# Two-finger electric parallel gripper

## Who needs it
- Small workshops that load machine tools with collaborative arms. They run the cells and pay for repairs themselves.
- They want one gripper for mixed small parts, without compressed air.

## What it must do
- Open from 0 to 90 mm, with both gripping faces staying parallel and moving equally.
- Grip with 23 N on each face.
- Carry 0.7 kg by friction while the arm accelerates at 5 m/s².
- Open or close fully within 1.6 s.
- Repeat the gap within ±0.03 mm.
- Keep hold when the supply fails, yet release by hand.

## Size and mass
- Height when closed: 225 mm from the wrist at most.
- Width: 165 mm open and 90 mm closed, cable plug aside.
- Mass: 0.7 kg at most.

## Fits to
- Wrist to ISO 9409-1-50-4-M6: four M6 on a 50 mm circle, a 31.5 mm recess and a 6 mm dowel. The wrist's flat end is 75 mm across, and the base must not overhang it.
- 24 V, 2 A at most. RS485, or one digital input and output. The cable unplugs at the gripper.

## Conditions
- Indoors, IP40. Parts carry a film of cutting oil.
- Worn gripping faces are changed on the arm in five minutes, with one hand tool.

## Business
- 500 a year, made for €550 or less each.
- We are a machining shop with an assembly bench. Dedicated tooling may cost €4,000 in all. One fitter builds each gripper with hand tools and a small press.

**Design reasoning**

## What 23 N has to hold
With the part hanging between the faces, the worst pull is 0.7 × (9.8 + 5) = 10.4 N. Two faces at 23 N hold it if friction reaches 10.4 / 46 = 0.23. Bare metal with oil on it doesn't promise that, so the faces are hatched, oil-resistant rubber.

## Ninety millimetres from a narrow body
Each finger travels 45 mm. On a common rail, two such strokes and two 20 mm carriages need 130 mm, against 90 mm closed. Rails side by side could fit, but they add two precision guides to the cost and sit open to chips.

I choose a parallelogram for each finger. Its links swing inside the body's width when closed. At 55 mm long they move from 5.9° inward to 45.7° outward. A 45 mm link would lean 61° and drop the fingertips 23 mm over the stroke. A 70 mm link would raise the screw's load by about a quarter. The 55 mm link still changes the tip height by 16 mm, which the arm's program must follow.

## Pulling both fingers with one screw
A motor on the centre line turns a screw. Its nut carries a crosshead, and a 36 mm coupler runs from each side of it to a pin 24 mm up the outer link. A pin in a slotted link would save the coupler, but would slide under load and wear a part that the owner must replace. The coupler turns on bushes.

The crosshead moves 9.7 mm for the whole stroke. The thrust needed is greatest with the links some 8° outward, where the crosshead travels about 10.2 mm for each radian of link swing. There the grip needs 2 × 23 × 55 × cos 8° / 10.2 = 245 N of thrust. I rate the drive at 280 N, which leaves 14% for friction in the pivots.

## Holding without current
A ball screw would need only about 0.05 N m, but it runs back when the supply fails and then needs a brake. A Tr6 × 1 screw in a greased bronze nut has a lead angle of 3.3° against a friction angle of 7.1° at a friction of 0.12. A 2 mm lead would come to about 7.3° and no longer lock. So I take the 1 mm lead and accept 32% efficiency.

Rated torque is 280 N × 2.75 mm × tan 10.4° = 0.14 N m. A size 14 stepper, 35 mm square and 33 mm long, gives 0.18 N m, or about 350 N of peak thrust. At 7 mm/s it turns at 420 rpm.

The screw's top end is slotted. A 6 mm hole in the housing lets a short screwdriver release the work. A rubber plug keeps chips out of it. The hole is split between the shells, so a lip under the roof holds the plug until it is pulled out by its head.

## Keeping the thrust out of the motor and housing
The grip pulls the screw upward. A collar on it bears on a 6 × 12 mm thrust ball bearing in an 8 mm motor plate. The bearing takes 2.2 kN at rest, six times the peak. The motor's own bearings only guide the rotor.

Two cheeks stand on this plate with feet 45 mm across and carry the links' root pins. The thrust closes on itself through screw, plate, cheeks and links, so the housing carries only the gripper's weight and outside loads.

If one finger touches first, it tilts the crosshead. Two bronze keys, 29 mm long, run in the cheeks with 0.04 mm of play. They also stop the nut from turning.

## Links, pins and fingertips
The inner and outer links are pairs of bars, 10 × 4 mm, with an 8 mm finger carrier or coupler between them. The pair resists loads along the pins better than one central bar. When closed, the inner and outer links lie only 12.2 mm apart in the same plane, so 10 mm bars pass with 2.2 mm between them.

Peak thrust on one finger alone, with the jaws wide open, is the hard case: its coupler pulls 350 / sin 26.9° = 774 N, and its face could press with 136 N. Stresses in the bars stay under 45 MPa; even tripled at the edges of the pin holes, that is 135 MPa against a yield of 240 MPa. Bushes and assembly set their size. That force could also crush a hand, so the board limits the closing current by jaw position to what 23 N a face takes; one face alone then gives about 46 N.

Pins are 4 mm hardened stainless steel in dry flanged bushes, whose flanges also serve as thrust washers. The fingers lean in by 0.3°, so the tips touch first and the play lets the faces close flat.

Two screws, reached through holes in the rubber, hold each fingertip. The owner changes tip and pad together and leaves the linkage alone.

## Mounting where no key can reach
Motor and board block any view of the wrist bolts. A separate flange is therefore bolted to the wrist first. The gripper goes over it, turns 45° under four lugs to a stop pin, and is drawn tight by four radial M2.5 screws. Only 4.4 mm remains above the flange for the M6 heads, so they must be the low type, 4 mm high.

## Electronics under the motor
The controller board, 58 × 38 mm, hangs under the motor. Its angle sensor faces a magnet on the rear shaft across 1 mm, so the encoder needs no cable. One full motor step moves each jaw by up to 0.027 mm, so the control must resolve less than a step. Grip is judged from the motor's load, which saves a force sensor.

Six wires run from the side socket to the board and four from the motor. None crosses a joint.

## Made at 500 a year
Casting or moulding dies for the housing would use up the tooling budget. Both half shells are milled from acetal, which needs no die either. In aluminium they would weigh 201 g instead of 105 g and bring the gripper to 0.78 kg. The plate and the cheeks are milled from 6061 aluminium. The bars are laser-cut, then faced and reamed. Crosshead and couplers are milled from 7075. The flange and pins are turned. Only the rubber pad needs a mould, and a simple one with a flat lid does.

Motor with screw and nut, bearings, bushes, clips, connectors and the release hole's plug are bought.

## Building and opening it
The motor plate goes on the motor, then the crosshead is wound onto the screw. The rear cheek is screwed down, both hands are stacked on it pin by pin, and the front cheek closes the stack. The nut finds the screw's axis before its screws are tightened. The board follows, then the rear shell, the release hole's plug and the front shell, which closes round it.

For repair, the gripper comes off its flange. Two front screws and two connector-plate screws free the front shell. With the supply cable unplugged from the board, two rear screws release the mechanism, two more the front cheek, and the pins come out after their clips.

## Check against the brief
- **Opening:** met by calculation, 90 mm at the tips, the narrowest place. Tolerances can cost 1.8 mm of it. Errors of length and play come to 0.1 mm along each coupler and count 5.8 times in each jaw, 1.16 mm in all. The heights of stop and crosshead, ±0.03 mm each, count 5.5 times in the gap, 0.33 mm, and pads and tips add 0.3 mm. So the crosshead's upper stop stands 0.4 mm higher than 90 mm needs, at a gap of 92 mm.
- **Grip:** met by calculation, about 260 N with pivot friction against 280 N rated and 350 N at the motor's full torque; each gripper is calibrated, its current limit included.
- **Payload:** to be tested with oily parts; it needs friction of 0.23. A falling part can hurt, and grippers are commonly chosen with twice the force, so the test must show 0.46; else the pads must change.
- **Stroke time:** met, 9.7 / 7 = 1.4 s, which leaves 0.2 s for starting and stopping.
- **Equal, parallel motion:** not fully met. Until the grip takes up the play, each face leans 0.3°, or 0.2 mm over its 40 mm. Under a side load the crosshead can rock and shift both jaws together by 0.04 / 29 × 15.7 × 5.3 = 0.11 mm either way, or 0.25 mm if the flanks' tolerances widen the play to 0.088 mm. The buyer has still to say whether lean and shift will do; else pivots and keys must be fitted closer, and the lean reduced with the pivots' play.
- **Repeatability:** ±0.03 mm on the gap isn't met yet. With the jaws free at 90 mm, 0.02 mm of play in each coupler bush lets the gap move by 2 × 2 × 0.02 × 5.8 = 0.46 mm. Springs must be added to hold the play to one side; then the gap is to be tested.
- **Holding without current:** met at a friction of 0.12. At 0.06 the friction angle is only 3.6°, so creep under vibration is to be tested; if the screw creeps, the drive needs a brake.
- **Hand release:** to be tested. A held part covers the hole and its plug, so a short screwdriver must fit into the 39 to 56 mm between housing and pads.
- **Height and width:** met without the link covers, 202 mm closed; 151 mm wide open, at the stop, and 80 mm closed, over the socket. The covers may add 13 mm to the open width and 9 mm to the closed.
- **Mass:** not shown yet. Housing 115, flange 41, frame 85, drive 189, crosshead and couplers 43, links 52, fingers 54, electrics 29 and small parts 75 g make about 0.68 kg, which leaves about 17 g for the link covers and the springs, still to be weighed. That is only 2% on reckoned weights, so the whole gripper must be weighed too, and lightened if it passes 0.7 kg. The acetal shells' stiffness, the hold of their screws and the motor's heat are to be tested.
- **Wrist and base:** met, with four holes for M6 screws on a 50 mm circle, a 31.48 mm pilot and a 6 mm dowel hole; the base is 75 mm across.
- **Supply:** met; copper loss of 2 × 0.8² × 6.8 = 8.7 W and 6 W at the shaft stay well under 48 W.
- **Signals and plug:** met, with six contacts.
- **IP40:** missed for the whole gripper. It is intended for the motor and board room, still to be tested. Link slots are open: chips can reach screw and keys, and the bars can crush a fingertip as the gap between them shrinks from 12 to 2 mm. A flexible cover from housing to finger must close each slot and keep fingertips out of the links. Its shape and its fixing at both ends have to be worked out; the covers' drag is to be tested, and that a fingertip can't press them in between the bars.
- **Changing faces:** one hex key and two screws a finger; the five minutes are to be tested.
- **Tooling, assembly and cost:** not costed. Prices for parts, board and pad mould must be set against €550 and €4,000 before release. The locking screw without a brake, the missing force sensor, laser-cut bars and milled shells serve the price. Build by one fitter is to be tested.

The model below doesn't have the link covers or the springs yet. It can't be released before they are made, the acetal shells are tested, the grip is proved with oily parts and the costs are checked.

design.py (build123d, millimetres) builds the pieces and their assembly, and ends with product, the parts list, where each made piece names the folder of its shop programs. Its other words: bodies: what moves as one, the first standing still; joins: how the copies of a body hold; joints: a tree, each at 0 in the pose drawn; after: joints that move first; stops: copies that meet at the end of a range; loops: pins that close a linkage; couples: gears, screws, belts and cables; order: each copy with the way it comes from, and how far; show: about six seconds of the product at work; stands: false if it is held, hung or bolted down; mounted: what a wall, door or bench holds; part_of: the larger machine; carries: the load of its use; yearly: how many are made in a year; spec: the ratings, loads, sizes and flows of such a product; turn: leaves its place by turning; drives: what moves each axis; tools: tool points with their payload; unit: two parts of one bought reducer or screw; harnesses: wires and cables with their ends, holds and runs, cut to length; tolerances: datums, sizes and fits that matter, by piece. Part 1 of 2:

FILE: design.py
"""Two-finger electric gripper, 90 mm stroke.

A stepper turns a self-locking lead screw. Its nut carries a crosshead, and two couplers pull the outer links of two parallelograms shut.
Shells, cheeks and links are drawn lying in XY (x across, y up the gripper, z along the pins) and are stood up in the assembly.
"""
from functools import cache
from math import asin, atan2, cos, degrees, radians, sin, sqrt, tan

from build123d import *


UP = (Align.CENTER, Align.CENTER, Align.MIN)
DOWN = (Align.CENTER, Align.CENTER, Align.MAX)
LEAD_IN = 0.3
M2, M2_5, M3, M6 = 2, 2.5, 3, 6
PITCH = {M2: 0.4, M2_5: 0.45, M3: 0.5}
CLEAR = {M2: 2.4, M2_5: 2.9, M3: 3.4, M6: 6.6}
COUNTERBORE = {M2: (4.2, 2.7), M2_5: (4.8, 2.7), M3: (6, 3.1)}  # diameter and depth for ISO 4762 heads

# Linkage: the parallelogram A-C-D-B, and the coupler from F on the crosshead to E on the outer link
OPENING = 92  # at the crosshead's stop: 90, and 2 to cover the tolerances
A, B = Vector(16.2, 100.5), Vector(30.2, 83.8)
LINK_L, CRANK_L, COUPLER_L = 55, 24, 36
F_X = 15.7
LINK_W, BAR_T, CORE_T = 10, 4, 8  # carriers and couplers are the cores between each pair of bars
BUSH_FLANGE_T, END_PLAY = 0.75, 0.2
BAR_IN = CORE_T / 2 + BUSH_FLANGE_T + END_PLAY / 2
BAR_OUT = BAR_IN + BAR_T

# Fingers, measured from C
UPRIGHT_W, UPRIGHT_TOP, UPRIGHT_R, HEEL_R, UPRIGHT_SINK_D = 8, 29, 2, 6, 4.2
TIP_BOTTOM, TIP_L, TIP_W, TIP_T = 7, 40, 22, 6
TIP_CORNER, TIP_CROWN_R, TIP_CORNER_R, TIP_EDGE_R = 4, 9, 3, 1.5
TIP_POCKET, TIP_PLAY = 3.2, 0.1
TIP_SCREWS = (6, 18)  # from the fingertip's lower end
TIP_SPOT_D, TIP_SPOT_DEPTH = 6.4, 1
PAD_T = 2.5
HATCH_PITCH, HATCH_W, HATCH_DEPTH = 2.8, 0.5, 0.3
TOE_IN = 0.3  # the fingers lean in by what the pivots' play gives back under the grip, so the pads shut tips first and then flat
CARRIER_ARM = (B - A).rotate(Axis.Z, -TOE_IN)
PAD_SEAT = LINK_W / 2 + TIP_T - TIP_POCKET
PAD_REACH = Vector(PAD_SEAT + PAD_T, TIP_BOTTOM + TIP_L).rotate(Axis.Z, -TOE_IN).X

OPEN_ANGLE = degrees(asin((OPENING / 2 + PAD_REACH - A.X) / LINK_L))
SHUT_ANGLE = degrees(asin((PAD_REACH - A.X) / LINK_L))


def linkage(angle):
    """C, D, E and F with the links leaning outward by this angle."""
    along = Vector(sin(radians(angle)), cos(radians(angle)))
    e = B + along * CRANK_L
    return A + along * LINK_L, B + along * LINK_L, e, Vector(F_X, e.Y - sqrt(COUPLER_L**2 - (e.X - F_X) ** 2))


def heading(v):
    return degrees(atan2(v.Y, v.X))


C, D, E, F = linkage(OPEN_ANGLE)
E_SHUT, F_SHUT = linkage(SHUT_ANGLE)[2:]
STROKE = F.Y - F_SHUT.Y

# Pivots: pins ground to g6 sit in H7 bores and turn in flanged bushes; none is pressed
PIN_D, PIN_PLAY, PIN_L = 4, 0.01, 22
CLIP_GROOVE_D, CLIP_D, CLIP_T, CLIP_PLAY = 3.2, 7, 0.6, 0.05  # DIN 6799 3.2
CLIP_GROOVE_W = CLIP_T + CLIP_PLAY
SHIM_D, SHIM_T = 8, 0.5  # DIN 988 4 x 8 x 0.5
CLIP_SEAT = BAR_OUT + SHIM_T
ROOT_PIN_L, HUB_D = 30, 7  # a root pin's hub keeps its two bars apart, and the pin captive between the cheeks, length
HUB_L = 2 * BAR_IN - END_PLAY / 2
PIN_BLANK_D, RUN_OUT = 4.2, 0.5  # left unground beside the hub
BUSH_D, BUSH_L, BUSH_BORE, BUSH_LEAD_IN = 5.5, 4, 4.01, 0.5  # wrapped bush, its bore sized by a mandrel after pressing
BUSH_FLANGE_D = 9.5  # the flanges are the pivots' thrust washers
NOTCH_R, NOTCH_BLEND = 4.5, 3  # the couplers pass the hubs at both ends of the stroke

# Motor: NEMA 14 face, four M3 on a 26 square, pilot 22
MOTOR_Z, MOTOR_W = 53.7, 35
FRONT_CAP_L, STACK_L, REAR_CAP_L = 7.7, 17.8, 7.3
MOTOR_L = FRONT_CAP_L + STACK_L + REAR_CAP_L
CAP_CORNER, STACK_CORNER = 3, 5.5
MOTOR_PITCH, MOTOR_THREAD_L, PILOT_D, PILOT_H = 26, 5, 22, 2
SHAFT_D, ROTOR_D, ROTOR_L, AIR_GAP = 5, 19, 15, 0.15
BEARING_D, BEARING_W, BEARING_ZS = 16, 5, (-6, -29.5)  # size 625
SHAFT_SHOULDER_D = 7
ROTOR_FLOAT, WAVE_D, WAVE_BORE, WAVE_H = 0.3, 15.5, 12, 0.8  # the motor's bearings slide in their caps and only guide the rotor
CAP_BORE, LEADS_H, LEADS_PITCH, REAR_THREAD_L = 9, 5, 1.1, 7
PHASE_AMPS, PHASE_OHMS = 0.8, 6.8

# Lead screw Tr6 x 1 in a greased bronze nut. Its lead angle of 3.3 degrees is half the friction angle, so the grip holds without current
SCREW_D, SCREW_LEAD, SCREW_TOP, SCREW_SLOT = 6, 1, 102, 1
JOURNAL_L = 11.5  # the screw's plain length above the motor
NUT_D, NUT_L, NUT_FLANGE_D, NUT_FLANGE_W, NUT_FLANGE_T = 12, 15, 24, 16, 3.5
NUT_PCD, NUT_HOLE_ANGLES = 18, (60, 120, 240, 300)
NUT_PLAY = 0.2  # the nut finds the screw's axis in the guided crosshead before its screws are tightened

# The grip pulls the screw's collar up against a thrust ball bearing in the motor plate, which the motor's wave washer keeps together
COLLAR_D, COLLAR_T = 10, 1.5
THRUST_D, THRUST_H, THRUST_BORE, THRUST_ROOM_D = 12, 4.5, 6.2, 13  # F6-12M: 1.8 kN running, 2.2 kN at rest
RACE_T, BALL_D, BALLS, CAGE_T, CAGE_W = 1.45, 2, 9, 0.8, 2.6
# Opening against a load or the stop, a clip on the screw comes down on a bronze washer on the plate
BACK_WASHER_T, BACK_GAP = 1, 0.1
SCREW_CLIP_GROOVE_D, SCREW_CLIP_D, SCREW_CLIP_T = 5, 11, 0.7  # DIN 6799 5

# Crosshead
HEAD_H, HEAD_L = 10.8, 21.8
HEAD_W, HEAD_GAP, FORK_ROOT, FORK_R = 24.2, 0.4, 8.5, 2.2

# Two bronze keys are fitted to greased ways in the cheeks. They take the nut's torque, and the side load and tilt when one finger touches first
GUIDE_L, GUIDE_W, GUIDE_T = 29, 8, 4
GUIDE_RISE, GUIDE_SUNK, GUIDE_TIGHT, GUIDE_EDGE = 4.5, 1.3, 0.01, 0.2
GUIDE_STEP, GUIDE_STEP_AT = 1.5, 5.2  # passes the nut's flange
GUIDE_SEAT = HEAD_W / 2 - GUIDE_SUNK
WAY_PLAY, WAY_FLOOR_GAP, WAY_OVERRUN, WAY_R = 0.04, 0.15, 0.5, 2.2
FLANK_TOLERANCE = 0.012  # plus or minus, on the flanks of the keys, their slots and the ways
ROOT_POSITION = 0.02  # tolerance zone of the root pins' bores, which bring the two ways into line
WAY_FLOOR = GUIDE_SEAT + GUIDE_T + WAY_FLOOR_GAP

# Frame: the motor plate and two cheeks. Each cheek stands on two feet, which take the grip's thrust and moment; its stem is screwed into a notch
PLATE_L, PLATE_W, PLATE_T, PLATE_R = 54, 35.6, 8, 1
PLATE_TOP = MOTOR_Z + PLATE_T
PLATE_BORE, PILOT_PLAY, PILOT_SEAT_DEPTH = 7.5, 0.04, 2.1
PLATE_LEAD_IN, NOTCH_LEAD_IN = 0.7, 0.5  # for the shells' seats and the cheeks' stems
SCREW_CLIP_AT = PLATE_T + BACK_WASHER_T + BACK_GAP
CHEEK_IN = HEAD_W / 2 + HEAD_GAP
CHEEK_BOSS, CHEEK_OUT = BAR_OUT + BUSH_FLANGE_T + END_PLAY / 4, 17
FOOT_X, ARCH_W, ARCH_H = 22.5, 6.4, 5.2  # an arch over each motor screw parts foot and stem
STEM_W, STEM_PLAY = MOTOR_PITCH - ARCH_W, 0.1  # the coats of stem and notch take 0.035 of the play
STEM_END = MOTOR_Z + 0.3  # clear of the motor's face, so that only the feet set the cheek's height
RELIEF_D, RELIEF_INSET = 2.3, 0.7  # drilled corners of the stems' notches
CHEEK_TOP = 102  # its blends into the lobes at A pass under the shells' roof
CHEEK_BLEND_R, CHEEK_FLARE = 4.5, 30
LOBE, LOBE_R = B + Vector(-2.2, 1), 6  # the cheek's shoulder round B
SADDLE = 4.5  # from the line A-B to the cheek's edge between its two lobes
WELL_X, NUT_WAY_X = 23, 8.4  # room for the crosshead and for the nut's flange
STOP_Z = F.Y + HEAD_H / 2  # the crosshead homes against this shoulder
CLIP_WINDOW_D = 8.5  # gives access to the clips of the crosshead's pins
CHEEK_SCREW_X, CHEEK_SCREW_Z = 6, MOTOR_Z + 5
CHEEK_SPOT_D, CHEEK_SPOT_DEPTH, CHEEK_THREAD_L, CHEEK_HOLE_L = 6, 1.4, 5.8, 6.8
CHEEK_POCKET, CHEEK_POCKET_DEPTH = [(7, 69.5, 4.5), (26.5, 81.5, 4.5), (7, 102, 4.5)], 2.2  # on each side of the way, saves weight
BLIND_THREAD_L, BLIND_HOLE_L = 7.5, 9

# Shells
BASE_D, BODY_W, BODY_DEPTH, BODY_H, WALL = 75, 66.6, 45, 106.5, 3
FACE = BODY_DEPTH / 2
SKIRT_H, WAIST_H, WAIST_R = 17, 24.5, 6.5
SHOULDER = [(BODY_W / 2, 71, 10), (36.8, 85.1, 15), (18.8, BODY_H, 7)]  # x, height, corner radius
APRON = [(FACE, 25, 4.5), (28, 18.7, 4.5), (39.5, 13.5, 0)]  # depth, height, corner radius: from the face down to the base
RIM_R = 2.5
PANEL = [(17.7, 30, 0), (17.7, 74, 0), (19.8, 81.5, 0), (11.8, 91.2, 0)]
PANEL_GROOVE_W, PANEL_GROOVE_DEPTH = 1, 0.3
RING_T, RING_BORE = 5.7, 58
RING_LEAD_IN = 0.6
GROOVE_D, GROOVE_W = 66, 6.5  # the arm flange's lugs and screw heads turn in it
POCKET_R, SEAT_R = 4.2, 3.2
SEAT_DEPTH, ROOM_DEPTH, FLARE_DEPTH = PLATE_W / 2, 20.5, 8
ROOM_INSET, SEAT_PLAY = 2.2, 0.1
RIB_Z, RIB_X, BOSS_TOP = 51.7, 23.3, 68.5
UPPER_ROOM = [(29.6, BOSS_TOP, POCKET_R), (33.5, 84.3, 12), (17.4, BODY_H - WALL, POCKET_R)]
UPPER_FLOOR = [(27.3, BOSS_TOP, POCKET_R), (31.1, 83.8, 10), (16.4, BODY_H - WALL - ROOM_INSET, POCKET_R)]
BAYS = [(23, 18, 25.5), (16, 14.5, 31)]  # half width, top and depth of the hollows under the apron
SLOT_DEPTH, SLOT_X, SLOT_Z, SWING_GAP = 9.9, 10, 81, 0.4
WINDOW_DEPTH, WINDOW_X, WINDOW_Z, WINDOW_GAP = 17.2, 14.5, 84, 0.3
LIP_W, LIP_H, LIP_PLAY = 1.4, 1.5, 0.1
RELEASE_D = 6  # a screwdriver turns the lead screw through this hole, to free the work without current
HOLE_PLUG_D, HOLE_PLUG_T = 9, 3  # head of the rubber plug that closes it
HOLE_LIP_D, HOLE_LIP_T = 7, 0.5  # its lip under the roof, which passes over the guide keys
FRONT_SCREW, REAR_SCREW = Vector(27, 64.7), Vector(24, 58.6)

# Arm flange: the tool's side of ISO 9409-1-50-4-M6. It is bolted to the wrist alone, on the wrist's dowel, by four low heads DIN 7984 M6 x 14
ISO_PCD, ISO_ANGLE, ISO_PILOT_D, ISO_PILOT_L, ISO_PILOT_PLAY = 50, 45, 31.5, 3, 0.02
ISO_DOWEL_D, ISO_DOWEL_DEPTH = 6, 5  # blind, so the dowel can't work its way to the board
REAM_STOCK, REAM_RUN_ON = 0.2, 0.6
# The closed gripper goes over the flange onto the wrist's face, which covers the gates in its floor ring, and turns under four lugs to a stop pin.
# Four screws from behind then draw the rear shell tight to the flange
SPIGOT_PLAY, LUG_PLAY = 0.06, 0.1
LUG_D, LUG_ROOT_D, LUG_W, LUG_T, LUG_R, LUG_CUT = 62.6, 57, 11, 2, 2.2, 2.2
GATE_REACH, GATE_W = 32, 12
STOP_PIN_D, STOP_PIN_L, STOP_PIN_AT, STOP_PIN_SUNK = 2, 8, 30.5, 0.2  # an m6 pin in a reamed hole
FLANGE_T = RING_T + LUG_PLAY + LUG_T
DISH_D, DISH_DEPTH = 37, 5.8
BASE_SCREW_Z, BASE_SCREW_ANGLES = 3.2, (30, 70, 110, 150)
BASE_THREAD_L, BASE_HOLE_L = 7, 8.4

# Connector plate, and push-pull connector of size 0B: thread M9 x 0.6 with flats of 8.2
PORT_Z = 46
PORT_W, PORT_H, PORT_T, PORT_R, PORT_BEVEL = 25, 30, 6, 3, 1.5
PORT_SCREW_Y, PORT_SCREW_DZ = 9.5, 12
PORT_RECESS_D, PORT_PANEL_T, PORT_WINDOW = 14, 2.5, 10
SOCKET_D, SOCKET_FLATS, SOCKET_PLAY, SOCKET_PITCH = 9, 8.2, 0.1, 0.6
SOCKET_PROUD, SOCKET_BORE, SOCKET_BORE_L = 3.4, 7, 7
LATCH_WALL, LATCH_BARB, LATCH_L, LATCH_FINGERS, LATCH_SLIT = 0.3, 0.3, 1, 6, 0.6
KEY_W, KEY_L = 1, 1.5
SOCKET_REAR = [(11, 1.2), (8, 7.6), (5, 2)]  # diameter and length of flange, shell and insert behind the panel
CUP_D, CUP_L, CUP_PCD, CONTACTS = 0.8, 1.5, 3, 6  # the solder cups take AWG28 at most
SOCKET_NUT_AF, SOCKET_NUT_T = 11, 2
PLUG_BARREL = [(8.6, 3.1), (11, 2.3), (10.4, 2.1), (11, 10.8), (10, 4.4)]  # diameter and length, from the socket outward
PLUG_OUTLET = [(6, 6.4), (9, 11.2), (6.3, 1.9), (7.5, 1.2)]  # from the barrel's axis down
PLUG_OUTLET_AT, PLUG_FLATS, PLUG_FLATS_L = 14.6, 0.5, 2.4
PLUG_CABLE_D = 4.2  # the mouth for the arm's cable
KNURL_RINGS, KNURL_FLUTES, KNURL_W, KNURL_DEPTH = 5, 16, 0.7, 0.25

# Controller board
BOARD_L, BOARD_W, BOARD_T, BOARD_CORNER, BOARD_HOLE_D = 58, 38, 1.6, 3, 2.7
STANDOFF_AF, STANDOFF_L, STANDOFF_STUD, STANDOFF_THREAD_L = 5, 5, 6, 3.5
STANDOFF_UNDERCUT = 1.5 * PITCH[M2_5]
BOARD_TOP = MOTOR_Z - MOTOR_L - STANDOFF_L
SUPPLY_HEADER, MOTOR_HEADER = Vector(-25, 0), Vector(25, -9)
SUPPLY_PINS = {"VIN": ("red", 2), "GND": ("black", 2), "RS485_A": ("yellow", 0.05), "RS485_B": ("green", 0.05), "DIN": ("white", 0.01), "DOUT": ("blue", 0.05)}
MOTOR_PINS = {"A1": ("black", PHASE_AMPS), "A2": ("green", PHASE_AMPS), "B1": ("red", PHASE_AMPS), "B2": ("blue", PHASE_AMPS)}  # net: wire's colour and amps
SENSOR_H, SENSOR_GAP, MAGNET_D, MAGNET_T = 1.75, 1, 6, 2.5
MAGNET_Z = BOARD_TOP + SENSOR_H + SENSOR_GAP
HOLDER_D, HOLDER_CUP_L, HOLDER_HUB_L, GLUE_GAP = 8, 2, 2.5, 0.1

SIDES = (1, -1)


def polar(d, angles):
    return [(d / 2 * cos(radians(a)), d / 2 * sin(radians(a))) for a in angles]


def pair(p):
    return [(s * p.X, p.Y) for s in SIDES]


MOTOR_HOLES = [(sx * MOTOR_PITCH / 2, sy * MOTOR_PITCH / 2) for sx in SIDES for sy in SIDES]
NUT_HOLES = polar(NUT_PCD, NUT_HOLE_ANGLES)
STOP_PIN = Vector(STOP_PIN_AT, (LUG_W + STOP_PIN_D) / 2).rotate(Axis.Z, ISO_ANGLE)
ISO_HOLES = polar(ISO_PCD, range(ISO_ANGLE, 360, 90))
ISO_DOWEL = (0, ISO_PCD / 2)
PORT_HOLES = [(sx * PORT_SCREW_Y, sy * PORT_SCREW_DZ) for sx in (-1, 1) for sy in SIDES]
CHEEK_SCREWS = pair(Vector(CHEEK_SCREW_X, CHEEK_SCREW_Z))
RELIEF_HOLES = [(sx * ((STEM_W + STEM_PLAY) / 2 - RELIEF_INSET), sy * (CHEEK_IN + RELIEF_INSET)) for sx in SIDES for sy in SIDES]
TIP_HOLES = [(0, y) for y in TIP_SCREWS]


# ---------------------------------------------------------------- sketches

def rounded(corners):
    """A polygon through (x, y, corner radius)."""
    with BuildSketch(mode=Mode.PRIVATE) as sketch:
        Polygon(*[c[:2] for c in corners], align=None)
        for x, y, r in corners:
            if r:
                fillet(sketch.vertices().sort_by_distance((x, y, 0))[0], r)
    return sketch.sketch


def symmetric(right):
    """The same, from its right half, listed upward."""
    return rounded(right + [(-x, y, r) for x, y, r in reversed(right)])


def grown(profile, amount):
    with BuildSketch(mode=Mode.PRIVATE) as sketch:
        add(profile)
        offset(amount=amount)
    return sketch.sketch


def rims(part, d):
    """The circular edges of this diameter."""
    return part.edges().filter_by(GeomType.CIRCLE).filter_by(lambda e: abs(2 * e.radius - d) < 1e-4)


def shell_outline(stock=1):
    """The housing from the front. Its skirt stands wider than the base by the stock that the cylinder takes off."""
    x = BASE_D / 2 + stock
    skirt = SKIRT_H - stock * (WAIST_H - SKIRT_H) / ((BASE_D - BODY_W) / 2)
    return symmetric([(x, 0, 0), (x, skirt, 0), (BODY_W / 2, WAIST_H, WAIST_R), *SHOULDER])


def crest_outline(bottom):
    return symmetric([(BODY_W / 2, bottom, 0), *SHOULDER])


def apron_cut():
    """What the face and its apron take off the cylinder, from the side."""
    return rounded([(FACE, BODY_H + 1, 0), *APRON, (APRON[-1][0], BODY_H + 1, 0)])


def lower_room(inset=0):
    x = BODY_W / 2 - WALL - inset
    return symmetric([(x, RING_T, POCKET_R), (x, RIB_Z, POCKET_R)])


def flared_room(wider=0):
    """The lower room at the parting, where it follows the skirt."""
    wide, narrow = BASE_D / 2 - WALL + wider, BODY_W / 2 - WALL + wider
    return symmetric([(wide, RING_T, POCKET_R), (wide, SKIRT_H - 1, POCKET_R), (narrow, WAIST_H - 1, POCKET_R), (narrow, RIB_Z, POCKET_R)])


def plate_seat():
    x = BODY_W / 2 - WALL
    return symmetric([(x, MOTOR_Z - SEAT_PLAY / 2, SEAT_R), (x, PLATE_TOP + SEAT_PLAY / 2, SEAT_R)])


def motor_way():
    return symmetric([(RIB_X, RIB_Z - 2 * POCKET_R, POCKET_R), (RIB_X, BOSS_TOP + 2 * POCKET_R, POCKET_R)])


def bay(x, top):
    return symmetric([(x, RING_T, POCKET_R), (x, top, POCKET_R)])


def link_slots():
    with BuildSketch(mode=Mode.PRIVATE) as sketch:
        with Locations((SLOT_X, SLOT_Z)):
            Rectangle(BASE_D / 2, BASE_D / 2, align=Align.MIN)
        with Locations((B + E) / 2):
            SlotCenterToCenter(CRANK_L, LINK_W + 2 * SWING_GAP, rotation=heading(E - B))
        mirror(about=Plane.YZ)
    return sketch.sketch


def cheek_windows():
    with BuildSketch(mode=Mode.PRIVATE) as sketch:
        with Locations((WINDOW_X, WINDOW_Z)):
            Rectangle(BASE_D / 2, BASE_D / 2, align=Align.MIN)
        with Locations(A):
            Circle(LINK_W / 2 + WINDOW_GAP)
        with Locations(LOBE):
            Circle(LOBE_R + WINDOW_GAP)
        mirror(about=Plane.YZ)
    return sketch.sketch


def port_window(side):
    with BuildSketch(mode=Mode.PRIVATE) as sketch:
        with Locations((side * BODY_W / 2, PORT_Z)):
            Rectangle(2 * PORT_WINDOW, PORT_WINDOW)
    return sketch.sketch


def gates():
    with BuildSketch(mode=Mode.PRIVATE) as sketch:
        with PolarLocations(GATE_REACH - GATE_W / 2, 4):
            RectangleRounded(GATE_W, GATE_W, LUG_R)
    return sketch.sketch


def lug_outline():
    """Its lugs run on past their turned tips."""
    with BuildSketch(mode=Mode.PRIVATE) as sketch:
        for s in SIDES:
            Rectangle(BASE_D, LUG_W, rotation=s * ISO_ANGLE)
        Circle(GROOVE_D / 2, mode=Mode.INTERSECT)
        Circle(LUG_ROOT_D / 2)
        fillet([v for flank in sketch.edges().filter_by(GeomType.LINE) for v in flank.vertices().sort_by_distance((0, 0, 0))[:1]], LUG_R)
    return sketch.sketch


def lip_outline():
    with BuildSketch(mode=Mode.PRIVATE) as sketch:
        add(flared_room(LIP_W))
        with Locations((0, RING_T + GROOVE_W)):
            Rectangle(BASE_D, RIB_Z - POCKET_R - RING_T - GROOVE_W - LIP_W, align=(Align.CENTER, Align.MIN), mode=Mode.INTERSECT)
    return sketch.sketch


def cheek_outline():
    edge = (B - A).normalized().rotate(Axis.Z, 90) * SADDLE
    under = LOBE + Vector(0, -LOBE_R).rotate(Axis.Z, CHEEK_FLARE)
    hip = under.Y - (under.X - FOOT_X) * tan(radians(CHEEK_FLARE))
    with BuildSketch(mode=Mode.PRIVATE) as sketch:
        right = [(STEM_W / 2, STEM_END), (STEM_W / 2, PLATE_TOP), (FOOT_X, PLATE_TOP), (FOOT_X, hip),
                 *[(p.X, p.Y) for p in (under, B + edge, A + edge)], (A.X, CHEEK_TOP)]
        add(symmetric([(x, y, 0) for x, y in right]))
        with Locations(*pair(A)):
            Circle(LINK_W / 2)
        with Locations(*pair(LOBE)):
            Circle(LOBE_R)
        fillet(sketch.vertices().filter_by(lambda v: abs(v.Y - hip) < 1e-4 or abs(v.Y - CHEEK_TOP) < 1e-4
                                           or abs((Vector(abs(v.X), v.Y) - A - edge).dot(edge)) < 1e-4), CHEEK_BLEND_R)
    return sketch.sketch


def cheek_arches():
    with BuildSketch(mode=Mode.PRIVATE) as sketch:
        with Locations(*pair(Vector(MOTOR_PITCH / 2, MOTOR_Z))):
            SlotOverall(2 * (PLATE_T + ARCH_H), ARCH_W, rotation=90)
    return sketch.sketch


def cheek_well():
    return symmetric([(WELL_X, MOTOR_Z - 2 * POCKET_R, 0), (WELL_X, STOP_Z, POCKET_R), (NUT_WAY_X, STOP_Z, 0), (NUT_WAY_X, BODY_H + POCKET_R, 0)])


def cheek_way():
    """It runs out through the cheek's top."""
    with BuildSketch(mode=Mode.PRIVATE) as sketch:
        with Locations((0, F.Y + GUIDE_RISE)):
            RectangleRounded(GUIDE_W + WAY_PLAY, GUIDE_L + 2 * (STROKE + WAY_OVERRUN + WAY_R), WAY_R)
    return sketch.sketch


def cheek_pockets():
    with BuildSketch(mode=Mode.PRIVATE) as sketch:
        add(rounded(CHEEK_POCKET))
        mirror(about=Plane.YZ)
    return sketch.sketch


def bar_outline(length):
    with BuildSketch(mode=Mode.PRIVATE) as sketch:
        with Locations((length / 2, 0)):
            SlotCenterToCenter(length, LINK_W)
    return sketch.sketch


def coupler_outline():
    notches = [(B - F).rotate(Axis.Z, -heading(E - F)), (A - F_SHUT).rotate(Axis.Z, -heading(E_SHUT - F_SHUT))]
    with BuildSketch(mode=Mode.PRIVATE) as sketch:
        add(bar_outline(COUPLER_L))
        with Locations(*notches):
            Circle(NOTCH_R, mode=Mode.SUBTRACT)
        fillet(sketch.vertices().filter_by(lambda v: 1 < v.X < COUPLER_L - 1 and abs(abs(v.Y) - LINK_W / 2) < 1e-4), NOTCH_BLEND)
    return sketch.sketch


def carrier_outline():
    arm = CARRIER_ARM
    across = arm.normalized().rotate(Axis.Z, 90) * LINK_W / 2
    back = UPRIGHT_W - LINK_W / 2
    heel = across + arm * ((back - across.X) / arm.X)
    with BuildSketch(mode=Mode.PRIVATE) as sketch:
        with BuildLine():
            Polyline(arm + across, heel, (back, UPRIGHT_TOP), (-LINK_W / 2, UPRIGHT_TOP), (-LINK_W / 2, 0))
            RadiusArc((-LINK_W / 2, 0), -across, -LINK_W / 2)
            Line(-across, arm - across)
            TangentArc(arm - across, arm + across, tangent=arm)
        make_face()
        fillet(sketch.vertices().sort_by_distance(heel)[0], HEEL_R)
    return sketch.sketch


def tip_outline():
    return symmetric([(TIP_W / 2, 0, 0), (TIP_W / 2, TIP_L - TIP_CORNER, TIP_CORNER_R), (TIP_W / 2 - TIP_CORNER, TIP_L, TIP_CROWN_R)])


def tip_pocket():
    x = (CORE_T + TIP_PLAY) / 2
    return symmetric([(x, -CORE_T, 0), (x, UPRIGHT_TOP - TIP_BOTTOM + TIP_PLAY, UPRIGHT_R + TIP_PLAY)])


def crosshead_outline():
    with BuildSketch(mode=Mode.PRIVATE) as sketch:
        SlotCenterToCenter(2 * F_X, HEAD_H)
    return sketch.sketch


def crosshead_forks():
    with BuildSketch(mode=Mode.PRIVATE) as sketch:
        with Locations(*pair(Vector(FORK_ROOT + F_X, 0))):
            RectangleRounded(2 * F_X, 2 * BAR_IN, FORK_R)
    return sketch.sketch


def guide_outline():
    with BuildSketch(mode=Mode.PRIVATE) as sketch:
        with Locations((0, GUIDE_RISE)):
            Rectangle(GUIDE_W, GUIDE_L)
    return sketch.sketch


def plate_outline():
    with BuildSketch(mode=Mode.PRIVATE) as sketch:
        RectangleRounded(PLATE_L, PLATE_W, PLATE_R)
        with Locations(*[(0, s * PLATE_W / 2) for s in SIDES]):
            Rectangle(STEM_W + STEM_PLAY, PLATE_W - 2 * CHEEK_IN, mode=Mode.SUBTRACT)
        chamfer(sketch.vertices().filter_by(lambda v: abs(v.X) < STEM_W and abs(v.Y) > CHEEK_OUT), NOTCH_LEAD_IN)
    return sketch.sketch


def port_outline():
    with BuildSketch(mode=Mode.PRIVATE) as sketch:
        RectangleRounded(PORT_W, PORT_H, PORT_R)
    return sketch.sketch


def socket_section(play=0):
    with BuildSketch(mode=Mode.PRIVATE) as sketch:
        Circle((SOCKET_D + play) / 2)
        Rectangle(SOCKET_FLATS + play, 2 * SOCKET_D, mode=Mode.INTERSECT)
    return sketch.sketch


# ---------------------------------------------------------------- housing

@cache
def shell_skin():
    """Half of the housing, solid. The base's cylinder runs on up the corners and round the shoulders."""
    level = Plane.XZ.offset(-PLATE_TOP)
    crest = Wire(crest_outline(PLATE_TOP).edges().sort_by(Axis.Y)[1:])
    with BuildPart() as skin:
        extrude(shell_outline(), BASE_D / 2 + 1)
        with BuildSketch(level):
            Rectangle(2 * BASE_D, 2 * BASE_D)
            Circle(BASE_D / 2, mode=Mode.SUBTRACT)
        extrude(amount=PLATE_TOP, mode=Mode.SUBTRACT)
        with BuildSketch(Plane.ZY):
            add(apron_cut())
        extrude(amount=BASE_D, both=True, mode=Mode.SUBTRACT)
        with BuildSketch(level):
            with Locations((BODY_W / 2 + 1, FACE + 1)):
                Rectangle(2 * WALL, 3 * WALL, align=Align.MAX)
            Circle(BASE_D / 2, mode=Mode.SUBTRACT)
        sweep(path=crest, mode=Mode.SUBTRACT)
        front = skin.faces().filter_by(lambda f: abs(f.center().X) < 1e-3 and f.center().Z > FACE - 1e-3 and f.bounding_box().min.Y > 1)
        fillet([e for e in front.edges() if sum(e in f.edges() for f in front) == 1], RIM_R)
    return skin.part


def half_shell(port_side, lipped):
    with BuildPart() as shell:
        add(shell_skin())
        if lipped:
            extrude(lip_outline(), -LIP_H)
        else:
            extrude(flared_room(LIP_W + LIP_PLAY), LIP_H + LIP_PLAY, mode=Mode.SUBTRACT)
        pockets = [(flared_room(), FLARE_DEPTH), (lower_room(), SEAT_DEPTH), (symmetric(UPPER_ROOM), SEAT_DEPTH), (motor_way(), SEAT_DEPTH),
                   (plate_seat(), SEAT_DEPTH), (lower_room(ROOM_INSET), ROOM_DEPTH), (symmetric(UPPER_FLOOR), ROOM_DEPTH),
                   *[(bay(x, top), depth) for x, top, depth in BAYS],
                   (link_slots(), SLOT_DEPTH), (cheek_windows(), WINDOW_DEPTH), (port_window(port_side), PORT_WINDOW / 2)]
        for profile, depth in pockets:
            extrude(profile, depth, both=True, mode=Mode.SUBTRACT)
        with BuildSketch(Plane.XZ):
            Circle(RING_BORE / 2)
            add(gates())
        extrude(amount=-RING_T, mode=Mode.SUBTRACT)
        with Locations(Plane.ZX):
            Cone(RING_BORE / 2 + RING_LEAD_IN, RING_BORE / 2, RING_LEAD_IN, align=UP, mode=Mode.SUBTRACT)
        with BuildSketch(Plane.XZ.offset(-RING_T)):
            Circle(GROOVE_D / 2)
        extrude(amount=-GROOVE_W, mode=Mode.SUBTRACT)
        with BuildSketch(Plane.XZ.offset(-BODY_H)):
            Circle(RELEASE_D / 2)
        extrude(amount=2 * WALL, mode=Mode.SUBTRACT)
        with BuildSketch(Plane.XY.offset(FACE)):
            add(grown(symmetric(PANEL), PANEL_GROOVE_W / 2))
            add(grown(symmetric(PANEL), -PANEL_GROOVE_W / 2), mode=Mode.SUBTRACT)
        extrude(amount=-PANEL_GROOVE_DEPTH, mode=Mode.SUBTRACT)
        with Locations(*[Plane((port_side * BODY_W / 2, PORT_Z + s * PORT_SCREW_DZ, PORT_SCREW_Y), z_dir=(port_side, 0, 0)) for s in SIDES]):
            Hole(M2 / 2, 2 * WALL)
    return shell.part


def counterbored(size, depth):
    CounterBoreHole(CLEAR[size] / 2, COUNTERBORE[size][0] / 2, COUNTERBORE[size][1], depth)


def blind_m3(thread=BLIND_THREAD_L, drilled=BLIND_HOLE_L):
    """A blind M3 hole with its tap drill's run-on."""
    Hole(M3 / 2, thread)
    Hole((M3 - PITCH[M3]) / 2, drilled)


def base_screws(d):
    """The base screws' axes, facing outward on this diameter."""
    return [Plane((x, y, BASE_SCREW_Z), z_dir=(x, y, 0)).location for x, y in polar(d, BASE_SCREW_ANGLES)]


def make_front_shell():
    with BuildPart() as shell:
        add(half_shell(-1, lipped=False))
        with Locations((0, 0, FACE)), Locations(*pair(FRONT_SCREW)):
            counterbored(M3, FACE)
    return shell.part


def make_rear_shell():
    with BuildPart() as shell:
        add(half_shell(1, lipped=True))
        with Locations((0, 0, FACE)), Locations(*pair(REAR_SCREW)):
            counterbored(M3, FACE - SEAT_DEPTH)
        with Locations(*pair(FRONT_SCREW)):
            blind_m3()
        with Locations(Rot(90, 180, 0)), Locations(*base_screws(BASE_D)):
            counterbored(M2_5, BASE_D - RING_BORE)
        with Locations(Plane.XZ), Locations((-STOP_PIN.X, STOP_PIN.Y)):
            CounterSinkHole(STOP_PIN_D / 2, STOP_PIN_D / 2 + LEAD_IN, RING_T, 90)
    return shell.part


def make_arm_flange():
    """It lies on the wrist at z = 0."""
    with BuildPart() as flange:
        Cylinder((RING_BORE - SPIGOT_PLAY) / 2, FLANGE_T - LUG_T, align=UP)
        Cylinder((ISO_PILOT_D - ISO_PILOT_PLAY) / 2, ISO_PILOT_L, align=DOWN)
        with Locations(ISO_DOWEL):
            Cylinder(ISO_DOWEL_D / 2, ISO_DOWEL_DEPTH, align=UP, mode=Mode.SUBTRACT)
            Cylinder((ISO_DOWEL_D - REAM_STOCK) / 2, ISO_DOWEL_DEPTH + REAM_RUN_ON, align=UP, mode=Mode.SUBTRACT)
        chamfer([rims(flange, d).sort_by(Axis.Z)[0] for d in (ISO_PILOT_D - ISO_PILOT_PLAY, ISO_DOWEL_D)], LEAD_IN)
        with Locations((0, 0, FLANGE_T)):
            Cylinder(LUG_D / 2, LUG_T, align=DOWN)
            Hole(DISH_D / 2, DISH_DEPTH)
        with BuildSketch(Plane.XY.offset(FLANGE_T)):
            Circle(BASE_D / 2)
            add(lug_outline(), mode=Mode.SUBTRACT)
        extrude(amount=-LUG_CUT, mode=Mode.SUBTRACT)
        with Locations(*ISO_HOLES):
            Hole(CLEAR[M6] / 2)
        with Locations(*base_screws(RING_BORE)):
            Hole(M2_5 / 2, BASE_THREAD_L)
            Hole((M2_5 - PITCH[M2_5]) / 2, BASE_HOLE_L)
    return flange.part


def make_connector_plate():
    with BuildPart() as plate:
        extrude(port_outline(), PORT_T)
        chamfer(plate.edges().group_by(Axis.Z)[-1], PORT_BEVEL)
        Cylinder(PORT_RECESS_D / 2, PORT_T - PORT_PANEL_T, align=UP, mode=Mode.SUBTRACT)
        extrude(socket_section(SOCKET_PLAY), PORT_T, mode=Mode.SUBTRACT)
        with Locations((0, 0, PORT_T)), Locations(*PORT_HOLES):
            counterbored(M2, PORT_T)
    return plate.part


# ---------------------------------------------------------------- frame and drive

def make_motor_plate():
    with BuildPart() as plate:
        Box(PLATE_L, PLATE_W, PLATE_T, align=UP)
        chamfer(plate.edges().filter_by(Axis.X), PLATE_LEAD_IN)
        extrude(plate_outline(), PLATE_T, mode=Mode.INTERSECT)
        Hole(PLATE_BORE / 2)
        Cylinder(THRUST_ROOM_D / 2, COLLAR_T + THRUST_H, align=UP, mode=Mode.SUBTRACT)
        Cylinder((PILOT_D + PILOT_PLAY) / 2, PILOT_SEAT_DEPTH, align=UP, mode=Mode.SUBTRACT)
        chamfer(rims(plate, PILOT_D + PILOT_PLAY).sort_by(Axis.Z)[0], LEAD_IN)
        with Locations(*MOTOR_HOLES):
            Hole(CLEAR[M3] / 2)
        with Locations(*RELIEF_HOLES):
            Hole(RELIEF_D / 2)
        with Locations(*[Plane.XZ.offset(s * CHEEK_IN) for s in SIDES]), Locations(*[(x, z - MOTOR_Z) for x, z in CHEEK_SCREWS]):
            blind_m3(CHEEK_THREAD_L, CHEEK_HOLE_L)
        with Locations(Plane.XZ.offset(-PLATE_W / 2)), Locations(*pair(REAR_SCREW - Vector(0, MOTOR_Z))):
            blind_m3()
    return plate.part


def make_cheek():
    """Its outer face lies on z = 0."""
    with BuildPart() as cheek:
        extrude(cheek_outline(), CHEEK_BOSS - CHEEK_OUT)
        extrude(cheek_arches(), CHEEK_BOSS - CHEEK_OUT, mode=Mode.SUBTRACT)
        with BuildSketch(Plane.XY.offset(CHEEK_IN - CHEEK_OUT)):
            add(cheek_well())
        extrude(amount=CHEEK_BOSS - CHEEK_IN, mode=Mode.SUBTRACT)
        with BuildSketch(Plane.XY.offset(WAY_FLOOR - CHEEK_OUT)):
            add(cheek_way())
        extrude(amount=CHEEK_IN - WAY_FLOOR, mode=Mode.SUBTRACT)
        extrude(cheek_pockets(), -CHEEK_POCKET_DEPTH, mode=Mode.SUBTRACT)
        with Locations(*pair(F)):
            Hole(CLIP_WINDOW_D / 2)
        with Locations(*pair(A), *pair(B)):
            Hole(PIN_D / 2)
        chamfer(rims(cheek, PIN_D), LEAD_IN)
        with Locations(*CHEEK_SCREWS):
            CounterBoreHole(CLEAR[M3] / 2, CHEEK_SPOT_D / 2, CHEEK_SPOT_DEPTH)
    return cheek.part


def make_crosshead():
    with BuildPart() as head:
        with BuildSketch(Plane.XZ):
            add(crosshead_outline())
        extrude(amount=BAR_OUT, both=True)
        Box(HEAD_L, HEAD_W, HEAD_H)
        extrude(crosshead_forks(), HEAD_H, both=True, mode=Mode.SUBTRACT)
        with BuildSketch(*[Plane.XZ.offset(s * HEAD_W / 2) for s in SIDES]):
            Rectangle(GUIDE_W - GUIDE_TIGHT, GUIDE_L)
        extrude(amount=GUIDE_SUNK, both=True, mode=Mode.SUBTRACT)
        with Locations(Plane.XZ):
            Hole(M2 / 2)
        Hole(NUT_D / 2)
        chamfer(rims(head, NUT_D).sort_by(Axis.Z)[-1], LEAD_IN)
        with Locations((0, 0, HEAD_H / 2)), Locations(*NUT_HOLES):
            blind_m3()
        with Locations(Plane.XZ), Locations(*pair(Vector(F_X, 0))):
            Hole(PIN_D / 2)
        mouths = rims(head, PIN_D).group_by(Axis.Y)
        chamfer(mouths[0] + mouths[-1], LEAD_IN)
    return head.part


def make_guide_key():
    """It lies on the crosshead at z = 0, with its screw at the origin."""
    with BuildPart() as key:
        extrude(guide_outline(), GUIDE_T)
        chamfer(key.edges().group_by(Axis.Z)[-1], LEAD_IN)
        chamfer(key.edges().group_by(Axis.Z)[0], GUIDE_EDGE)
        with Locations((0, GUIDE_STEP_AT + GUIDE_L / 2)):
            Box(GUIDE_W, GUIDE_L, GUIDE_STEP, align=UP, mode=Mode.SUBTRACT)
        with Locations((0, 0, GUIDE_T)):
            counterbored(M2, GUIDE_T)
    return key.part


def make_magnet_holder():
    """The magnet meets the shaft's end at z = 0."""
    with BuildPart() as holder:
        with Locations((0, 0, -HOLDER_CUP_L)):
            Cylinder(HOLDER_D / 2, HOLDER_CUP_L + HOLDER_HUB_L, align=UP)
        Hole((SHAFT_D + GLUE_GAP) / 2)
        Cylinder((MAGNET_D + GLUE_GAP) / 2, HOLDER_CUP_L, align=DOWN, mode=Mode.SUBTRACT)
    return holder.part


def make_controller_board():
    with BuildPart() as board:
        Box(BOARD_L, BOARD_W, BOARD_T, align=UP)
        chamfer(board.edges().filter_by(Axis.Z), BOARD_CORNER)
        with Locations(*MOTOR_HOLES):
            Hole(BOARD_HOLE_D / 2)
    return board.part


# ---------------------------------------------------------------- fingers

def link_bar(pins):
    """A bush's seat at the root, entered from the top, and pin holes at these distances from it."""
    with BuildPart() as bar:
        extrude(bar_outline(LINK_L), BAR_T / 2, both=True)
        Hole(BUSH_D / 2)
        with Locations(*[(x, 0) for x in pins]):
            Hole(PIN_D / 2)
        chamfer(rims(bar, BUSH_D).sort_by(Axis.Z)[-1], BUSH_LEAD_IN)
        chamfer(rims(bar, PIN_D), LEAD_IN)
    return bar.part


def make_inner_bar():
    return link_bar([LINK_L])


def make_outer_bar():
    return link_bar([CRANK_L, LINK_L])


def make_coupler():
    with BuildPart() as coupler:
        extrude(coupler_outline(), CORE_T / 2, both=True)
        with Locations((0, 0), (COUPLER_L, 0)):
            Hole(BUSH_D / 2)
        chamfer(rims(coupler, BUSH_D), BUSH_LEAD_IN)
    return coupler.part


def make_finger_carrier():
    with BuildPart() as carrier:
        extrude(carrier_outline(), CORE_T / 2, both=True)
        fillet(carrier.edges().filter_by(Axis.X).group_by(Axis.Y)[-1], UPRIGHT_R)
        with Locations((0, 0), CARRIER_ARM):
            Hole(BUSH_D / 2)
        chamfer(rims(carrier, BUSH_D), BUSH_LEAD_IN)
        with Locations(Plane.YZ.offset(UPRIGHT_W - LINK_W / 2)), Locations(*[(TIP_BOTTOM + y, 0) for y in TIP_SCREWS]):
            CounterSinkHole(M3 / 2, UPRIGHT_SINK_D / 2, counter_sink_angle=90)
    return carrier.part


def make_fingertip():
    """The pad is bonded to z = 0."""
    with BuildPart() as tip:
        extrude(tip_outline(), TIP_T)
        fillet(tip.edges().group_by(Axis.Z)[-1].sort_by(Axis.Y)[1:], TIP_EDGE_R)
        with BuildSketch(Plane.XY.offset(TIP_T)):
            add(tip_pocket())
        extrude(amount=-TIP_POCKET, mode=Mode.SUBTRACT)
        with Locations(*TIP_HOLES):
            Hole(CLEAR[M3] / 2)
            Cylinder(TIP_SPOT_D / 2, TIP_SPOT_DEPTH, align=UP, mode=Mode.SUBTRACT)
    return tip.part


def make_pad():
    """The hatched face lies on z = 0."""
    with BuildPart() as pad:
        extrude(tip_outline(), PAD_T)
        for s in SIDES:
            with BuildSketch():
                with Locations(Location((0, TIP_L / 2), s * 45)), GridLocations(HATCH_PITCH, 0, int(TIP_L / HATCH_PITCH) + 1, 1):
                    Rectangle(HATCH_W, 2 * TIP_L)
            extrude(amount=HATCH_DEPTH, mode=Mode.SUBTRACT)
        with Locations(*TIP_HOLES):
            Hole(TIP_SPOT_D / 2)
    return pad.part


def make_link_pin():
    with BuildPart() as pin:
        Cylinder((PIN_D - PIN_PLAY) / 2, PIN_L)
        chamfer(pin.edges().filter_by(GeomType.CIRCLE), LEAD_IN)
        with BuildSketch(*[Plane.XY.offset(s * (CLIP_SEAT + CLIP_GROOVE_W / 2)) for s in SIDES]):
            Circle(PIN_D)
            Circle(CLIP_GROOVE_D / 2, mode=Mode.SUBTRACT)
        extrude(amount=CLIP_GROOVE_W / 2, both=True, mode=Mode.SUBTRACT)
    return pin.part


def make_root_pin():
    with BuildPart() as pin:
        Cylinder((PIN_D - PIN_PLAY) / 2, ROOT_PIN_L)
        chamfer(pin.edges().filter_by(GeomType.CIRCLE), LEAD_IN)
        Cylinder(PIN_BLANK_D / 2, HUB_L + 2 * RUN_OUT)
        Cylinder(HUB_D / 2, HUB_L)
    return pin.part


# ---------------------------------------------------------------- bought parts

def ring(outside, bore, length, edge=0):
    with BuildPart() as part:
        Cylinder(outside / 2, length, align=UP)
        if edge:
            chamfer(rims(part, outside), edge)
        if bore:
            Hole(bore / 2)
    return part.part


def motor_section(top, length, corner, bore):
    with BuildPart() as block:
        with Locations((0, 0, top)):
            Box(MOTOR_W, MOTOR_W, length, align=DOWN)
        chamfer(block.edges().filter_by(Axis.Z), corner)
        Cylinder(bore / 2, 4 * MOTOR_L, mode=Mode.SUBTRACT)
    return block.part


def make_motor_front_cap():
    with BuildPart() as cap:
        add(motor_section(0, FRONT_CAP_L, CAP_CORNER, THRUST_ROOM_D))
        add(ring(PILOT_D, THRUST_ROOM_D, PILOT_H))
        with Locations((0, 0, BEARING_ZS[0] + BEARING_W + ROTOR_FLOAT)):
            Cylinder(BEARING_D / 2, FRONT_CAP_L, align=DOWN, mode=Mode.SUBTRACT)
        with Locations(*MOTOR_HOLES):
            Hole(M3 / 2, MOTOR_THREAD_L)
    return cap.part


def make_motor_stator():
    return motor_section(-FRONT_CAP_L, STACK_L, STACK_CORNER, ROTOR_D + 2 * AIR_GAP)


def make_motor_rear_cap():
    with BuildPart() as cap:
        add(motor_section(REAR_CAP_L - MOTOR_L, REAR_CAP_L, CAP_CORNER, CAP_BORE))
        with Locations((0, 0, BEARING_ZS[1] - WAVE_H)):
            Cylinder(BEARING_D / 2, REAR_CAP_L, align=UP, mode=Mode.SUBTRACT)
        with Locations((0, 0, -MOTOR_L)), Locations(*MOTOR_HOLES):
            Cylinder(M2_5 / 2, REAR_THREAD_L, align=UP, mode=Mode.SUBTRACT)
    return cap.part


def make_motor_bearing():
    return ring(BEARING_D, SHAFT_D, BEARING_W, LEAD_IN)


def make_motor_wave_washer():
    return ring(WAVE_D, WAVE_BORE, WAVE_H)


def make_motor_rotor():
    """The rotor with its shaft, in which the motor's maker fixes the lead screw."""
    with BuildPart() as rotor:
        Cylinder(SCREW_D / 2, SCREW_TOP - MOTOR_Z, align=UP)
        Cylinder(SHAFT_D / 2, MOTOR_Z - MAGNET_Z - MAGNET_T, align=DOWN)
        chamfer(rotor.edges().sort_by(Axis.Z)[-1], LEAD_IN)
        Cylinder(COLLAR_D / 2, COLLAR_T, align=UP)
        with Locations((0, 0, SCREW_CLIP_AT - CLIP_PLAY)):
            add(ring(COLLAR_D, SCREW_CLIP_GROOVE_D, SCREW_CLIP_T + CLIP_PLAY), mode=Mode.SUBTRACT)
        with Locations((0, 0, -FRONT_CAP_L - STACK_L / 2)):
            Cylinder(ROTOR_D / 2, ROTOR_L)
        with Locations((0, 0, BEARING_ZS[0])):
            Cylinder(SHAFT_SHOULDER_D / 2, BEARING_ZS[0] - BEARING_ZS[1] - BEARING_W, align=DOWN)
        with Locations((0, 0, SCREW_TOP - MOTOR_Z)):
            Box(SCREW_SLOT, 2 * SCREW_D, SCREW_SLOT, align=DOWN, mode=Mode.SUBTRACT)
    return rotor.part


def make_thrust_race(bore):
    """Its back lies on z = 0."""
    with BuildPart() as race:
        add(ring(THRUST_D, bore, RACE_T, 0.2))
        with Locations((0, 0, THRUST_H / 2)):
            Torus((SCREW_D + THRUST_D) / 4, 1.02 * BALL_D / 2, mode=Mode.SUBTRACT)
    return race.part


def make_thrust_balls():
    pitch = (SCREW_D + THRUST_D) / 2
    with BuildPart() as balls:
        Cylinder((pitch + CAGE_W) / 2, CAGE_T)
        Hole((pitch - CAGE_W) / 2)
        with PolarLocations(pitch / 2, BALLS):
            Sphere(BALL_D / 2)
    return balls.part


def make_lead_nut():
    with BuildPart() as nut:
        with BuildSketch():
            Circle(NUT_FLANGE_D / 2)
            Rectangle(NUT_FLANGE_W, NUT_FLANGE_D, mode=Mode.INTERSECT)
        extrude(amount=NUT_FLANGE_T)
        Cylinder((NUT_D - NUT_PLAY) / 2, NUT_L - NUT_FLANGE_T, align=DOWN)
        chamfer(nut.edges().sort_by(Axis.Z)[0], LEAD_IN)
        Hole(SCREW_D / 2)
        with Locations(*NUT_HOLES):
            Hole(CLEAR[M3] / 2)
    return nut.part


def stepped(steps):
    """Cylinders of (diameter, length), one after the other along z."""
    with BuildPart() as part:
        for k, (d, length) in enumerate(steps):
            with Locations((0, 0, length_of(steps[:k]))):
                Cylinder(d / 2, length, align=UP)
    return part.part


def length_of(steps):
    return sum(length for d, length in steps)


def make_socket():
    """The panel's outer face lies on z = 0."""
    with BuildPart() as socket:
        with BuildSketch(Plane.XY.offset(-PORT_PANEL_T)):
            add(socket_section())
        extrude(amount=PORT_PANEL_T + SOCKET_PROUD)
        with Locations((0, 0, -PORT_PANEL_T)):
            add(stepped(SOCKET_REAR), rotation=(180, 0, 0))
        with Locations((0, 0, -PORT_PANEL_T - length_of(SOCKET_REAR))), PolarLocations(CUP_PCD / 2, CONTACTS):
            Cylinder(CUP_D / 2, CUP_L, align=DOWN)
        with Locations((0, 0, SOCKET_PROUD)):
            Hole(SOCKET_BORE / 2, SOCKET_BORE_L)
        with Locations((0, 0, SOCKET_PROUD - SOCKET_BORE_L)):
            Cylinder(SOCKET_BORE / 2 + LATCH_BARB, LATCH_L, align=UP, mode=Mode.SUBTRACT)
        with Locations((0, SOCKET_BORE / 2, SOCKET_PROUD)):
            Box(KEY_W, KEY_W, KEY_L, align=DOWN, mode=Mode.SUBTRACT)
    return socket.part


def make_socket_nut():
    with BuildPart() as nut:
        with BuildSketch():
            RegularPolygon(SOCKET_NUT_AF / 2, 6, major_radius=False)
            Circle(SOCKET_D / 2, mode=Mode.SUBTRACT)
        extrude(amount=SOCKET_NUT_T)
    return nut.part

def make_plug():
    """It meets the socket's mouth at z = 0; the cable outlet points to -y."""
    grip_d, grip_l = PLUG_BARREL[3]
    grip_at, length = length_of(PLUG_BARREL[:3]), length_of(PLUG_BARREL)
    with BuildPart() as plug:
        add(stepped(PLUG_BARREL))
        with Locations((0, 0, PLUG_BARREL[0][1])), PolarLocations(grip_d / 2, KNURL_FLUTES, 180 / KNURL_FLUTES):
            Box(2 * KNURL_DEPTH, KNURL_W, length_of(PLUG_BARREL[1:4]), align=UP, mode=Mode.SUBTRACT)
        with Locations(*[(0, 0, grip_at + k * grip_l / KNURL_RINGS - KNURL_W / 2) for k in range(1, KNURL_RINGS)]):
            add(ring(2 * grip_d, PLUG_BARREL[2][0], KNURL_W), mode=Mode.SUBTRACT)
        with Locations((0, 0, length)), PolarLocations(PLUG_BARREL[-1][0] / 2, 6, 30):
            Box(PLUG_FLATS, grip_d, PLUG_FLATS_L, align=DOWN, mode=Mode.SUBTRACT)
        with Locations((0, 0, PLUG_OUTLET_AT)):
            add(stepped(PLUG_OUTLET), rotation=(90, 0, 0))
        chamfer(rims(plug, PLUG_OUTLET[1][0]) + rims(plug, PLUG_OUTLET[3][0]), LEAD_IN)
        with Locations(*[(s * PLUG_OUTLET[1][0] / 2, PLUG_FLATS_L / 2 - length_of(PLUG_OUTLET[:2]), PLUG_OUTLET_AT) for s in SIDES]):
            Box(2 * PLUG_FLATS, PLUG_FLATS_L, grip_d, mode=Mode.SUBTRACT)
        with Locations(Plane.XZ.offset(length_of(PLUG_OUTLET))), Locations((0, PLUG_OUTLET_AT)):
            Hole(PLUG_CABLE_D / 2, PLUG_OUTLET[1][1])
        with Locations((0, 0, -SOCKET_BORE_L)):
            add(ring(SOCKET_BORE, SOCKET_BORE - 2 * LATCH_WALL, SOCKET_BORE_L))
            add(ring(SOCKET_BORE + 2 * LATCH_BARB, SOCKET_BORE - 2 * LATCH_WALL, LATCH_L, LATCH_BARB))
            with PolarLocations(SOCKET_BORE / 2, LATCH_FINGERS):
                Box(SOCKET_BORE / 2, LATCH_SLIT, SOCKET_BORE_L, align=UP, mode=Mode.SUBTRACT)
        with Locations((0, (SOCKET_BORE + LATCH_WALL) / 2, 0)):
            Box(KEY_W, KEY_W - LATCH_WALL, KEY_L, align=DOWN)
        Cylinder(SOCKET_REAR[-1][0] / 2, SOCKET_BORE_L, align=DOWN)
    return plug.part


def make_cap_screw(d, length):
    """ISO 4762."""
    head, key = {M2: (3.8, 1.5), M2_5: (4.5, 2), M3: (5.5, 2.5)}[d]
    with BuildPart() as screw:
        Cylinder(head / 2, d, align=UP)
        Cylinder(d / 2, length, align=DOWN)
        ends = screw.edges().filter_by(GeomType.CIRCLE).sort_by(Axis.Z)
        chamfer([ends[0], ends[-1]], d / 10)
        with BuildSketch(Plane.XY.offset(d)):
            RegularPolygon(key / 2, 6, major_radius=False)
        extrude(amount=-0.55 * d, mode=Mode.SUBTRACT)
    return screw.part


def make_button_screw(d, length):
    """ISO 7380."""
    head, high, key = {M2_5: (4.7, 1.4, 1.5), M3: (5.7, 1.65, 2)}[d]
    with BuildPart() as screw:
        Cylinder(head / 2, high, align=UP)
        fillet(screw.edges().sort_by(Axis.Z)[-1], 0.85 * high)
        Cylinder(d / 2, length, align=DOWN)
        with BuildSketch(Plane.XY.offset(high)):
            RegularPolygon(key / 2, 6, major_radius=False)
        extrude(amount=-1, mode=Mode.SUBTRACT)
    return screw.part


def make_e_clip(groove, outside, thick):
    """DIN 6799, open toward -y: three lugs bear in the groove."""
    with BuildPart() as clip:
        with BuildSketch():
            Circle(outside / 2)
            Circle(0.36 * outside, mode=Mode.SUBTRACT)
            with PolarLocations(0.3 * outside, 3, 90):
                Rectangle(0.25 * outside, 0.22 * outside)
            Circle(groove / 2, mode=Mode.SUBTRACT)
            with Locations((0, -outside / 2)):
                Trapezoid(0.55 * outside, outside / 2, 75, align=(Align.CENTER, Align.MIN), mode=Mode.SUBTRACT)
        extrude(amount=thick)
    return clip.part


def make_bush():
    """Its flange lies on z = 0."""
    with BuildPart() as bush:
        Cylinder(BUSH_D / 2, BUSH_L - BUSH_FLANGE_T, align=DOWN)
        Cylinder(BUSH_FLANGE_D / 2, BUSH_FLANGE_T, align=UP)
        Hole(BUSH_BORE / 2)
        chamfer([rims(bush, BUSH_D).sort_by(Axis.Z)[0], rims(bush, BUSH_BORE).sort_by(Axis.Z)[-1]], LEAD_IN)
    return bush.part


def make_back_washer():
    return ring(THRUST_D, THRUST_BORE, BACK_WASHER_T)


def make_shim_ring():
    return ring(SHIM_D, PIN_D, SHIM_T)


def make_stop_pin():
    return ring(STOP_PIN_D, 0, STOP_PIN_L, 0.2)


def make_hole_plug():
    """Its lip starts at z = 0, and its stem fills the roof."""
    return stepped([(HOLE_LIP_D, HOLE_LIP_T), (RELEASE_D, WALL), (HOLE_PLUG_D, HOLE_PLUG_T)])


def make_standoff():
    """Its shoulder lies on z = 0, and its stud points to -z."""
    with BuildPart() as standoff:
        add(ring(1.18 * STANDOFF_AF, 0, STANDOFF_L, 0.08 * STANDOFF_AF))
        with BuildSketch():
            RegularPolygon(STANDOFF_AF / 2, 6, major_radius=False, rotation=30)
        extrude(amount=STANDOFF_L, mode=Mode.INTERSECT)
        with Locations((0, 0, STANDOFF_L)):
            Hole(M2_5 / 2, STANDOFF_THREAD_L)
        Cylinder(M2_5 / 2 - 0.65 * PITCH[M2_5], STANDOFF_UNDERCUT, align=DOWN)
        with Locations((0, 0, -STANDOFF_UNDERCUT)):
            Cylinder(M2_5 / 2, STANDOFF_STUD - STANDOFF_UNDERCUT, align=DOWN)
        chamfer(standoff.edges().sort_by(Axis.Z)[0], 0.6 * PITCH[M2_5])
    return standoff.part


def make_magnet():
    return ring(MAGNET_D, 0, MAGNET_T, 0.15)


# ---------------------------------------------------------------- assembly

WRIST = Pos(0, 0, ISO_PILOT_L)  # all heights count from the wrist's face; only the flange's pilot lies under it
STAND = Rot(90, 0, 0)  # a piece drawn lying in XY stands up, its z toward the front
HALVES = (Rot(0, 0, 0), Rot(0, 0, 180))  # right and left, or front and rear
PORT = WRIST * Plane((-BODY_W / 2, 0, PORT_Z), x_dir=(0, -1, 0), z_dir=(-1, 0, 0)).location
ROOTS = [Vector(s * p.X, p.Y) for s in SIDES for p in (A, B)]
PIVOTS = [Vector(s * p.X, p.Y) for s in SIDES for p in (C, D, E, F)]
FINGER = WRIST * Pos(C.X, 0, C.Y) * STAND * Rot(0, 0, TOE_IN)
TIP_PLACE = FINGER * Plane((-PAD_SEAT, TIP_BOTTOM, 0), x_dir=(0, 0, -1), z_dir=(1, 0, 0)).location
MOTOR_FACE = WRIST * Pos(0, 0, MOTOR_Z)
THRUST = MOTOR_FACE * Pos(0, 0, COLLAR_T)


def on_pin(p):
    return WRIST * Pos(p.X, 0, p.Y) * STAND


def both_ends(points, y):
    """At the rear and then at the front of each pin, this far from its middle and facing outward."""
    return [WRIST * Pos(p.X, 0, p.Y) * half * STAND * Pos(0, 0, y) for p in points for half in reversed(HALVES)]


def bar_places(root):
    """The rear and the front bar of each hand, their bushes' flanges toward the cheeks."""
    return [on_pin(Vector(s * root.X, root.Y)) * Rot(0, 0, 90 - s * OPEN_ANGLE) * Rot(turn, 0, 0) * Pos(0, 0, BAR_IN + BAR_T / 2)
            for s in SIDES for turn in (180, 0)]


if __name__ == "__main__":
    cheek, guide_key, coupler, carrier = make_cheek(), make_guide_key(), make_coupler(), make_finger_carrier()
    inner_bar, outer_bar, fingertip, pad = make_inner_bar(), make_outer_bar(), make_fingertip(), make_pad()
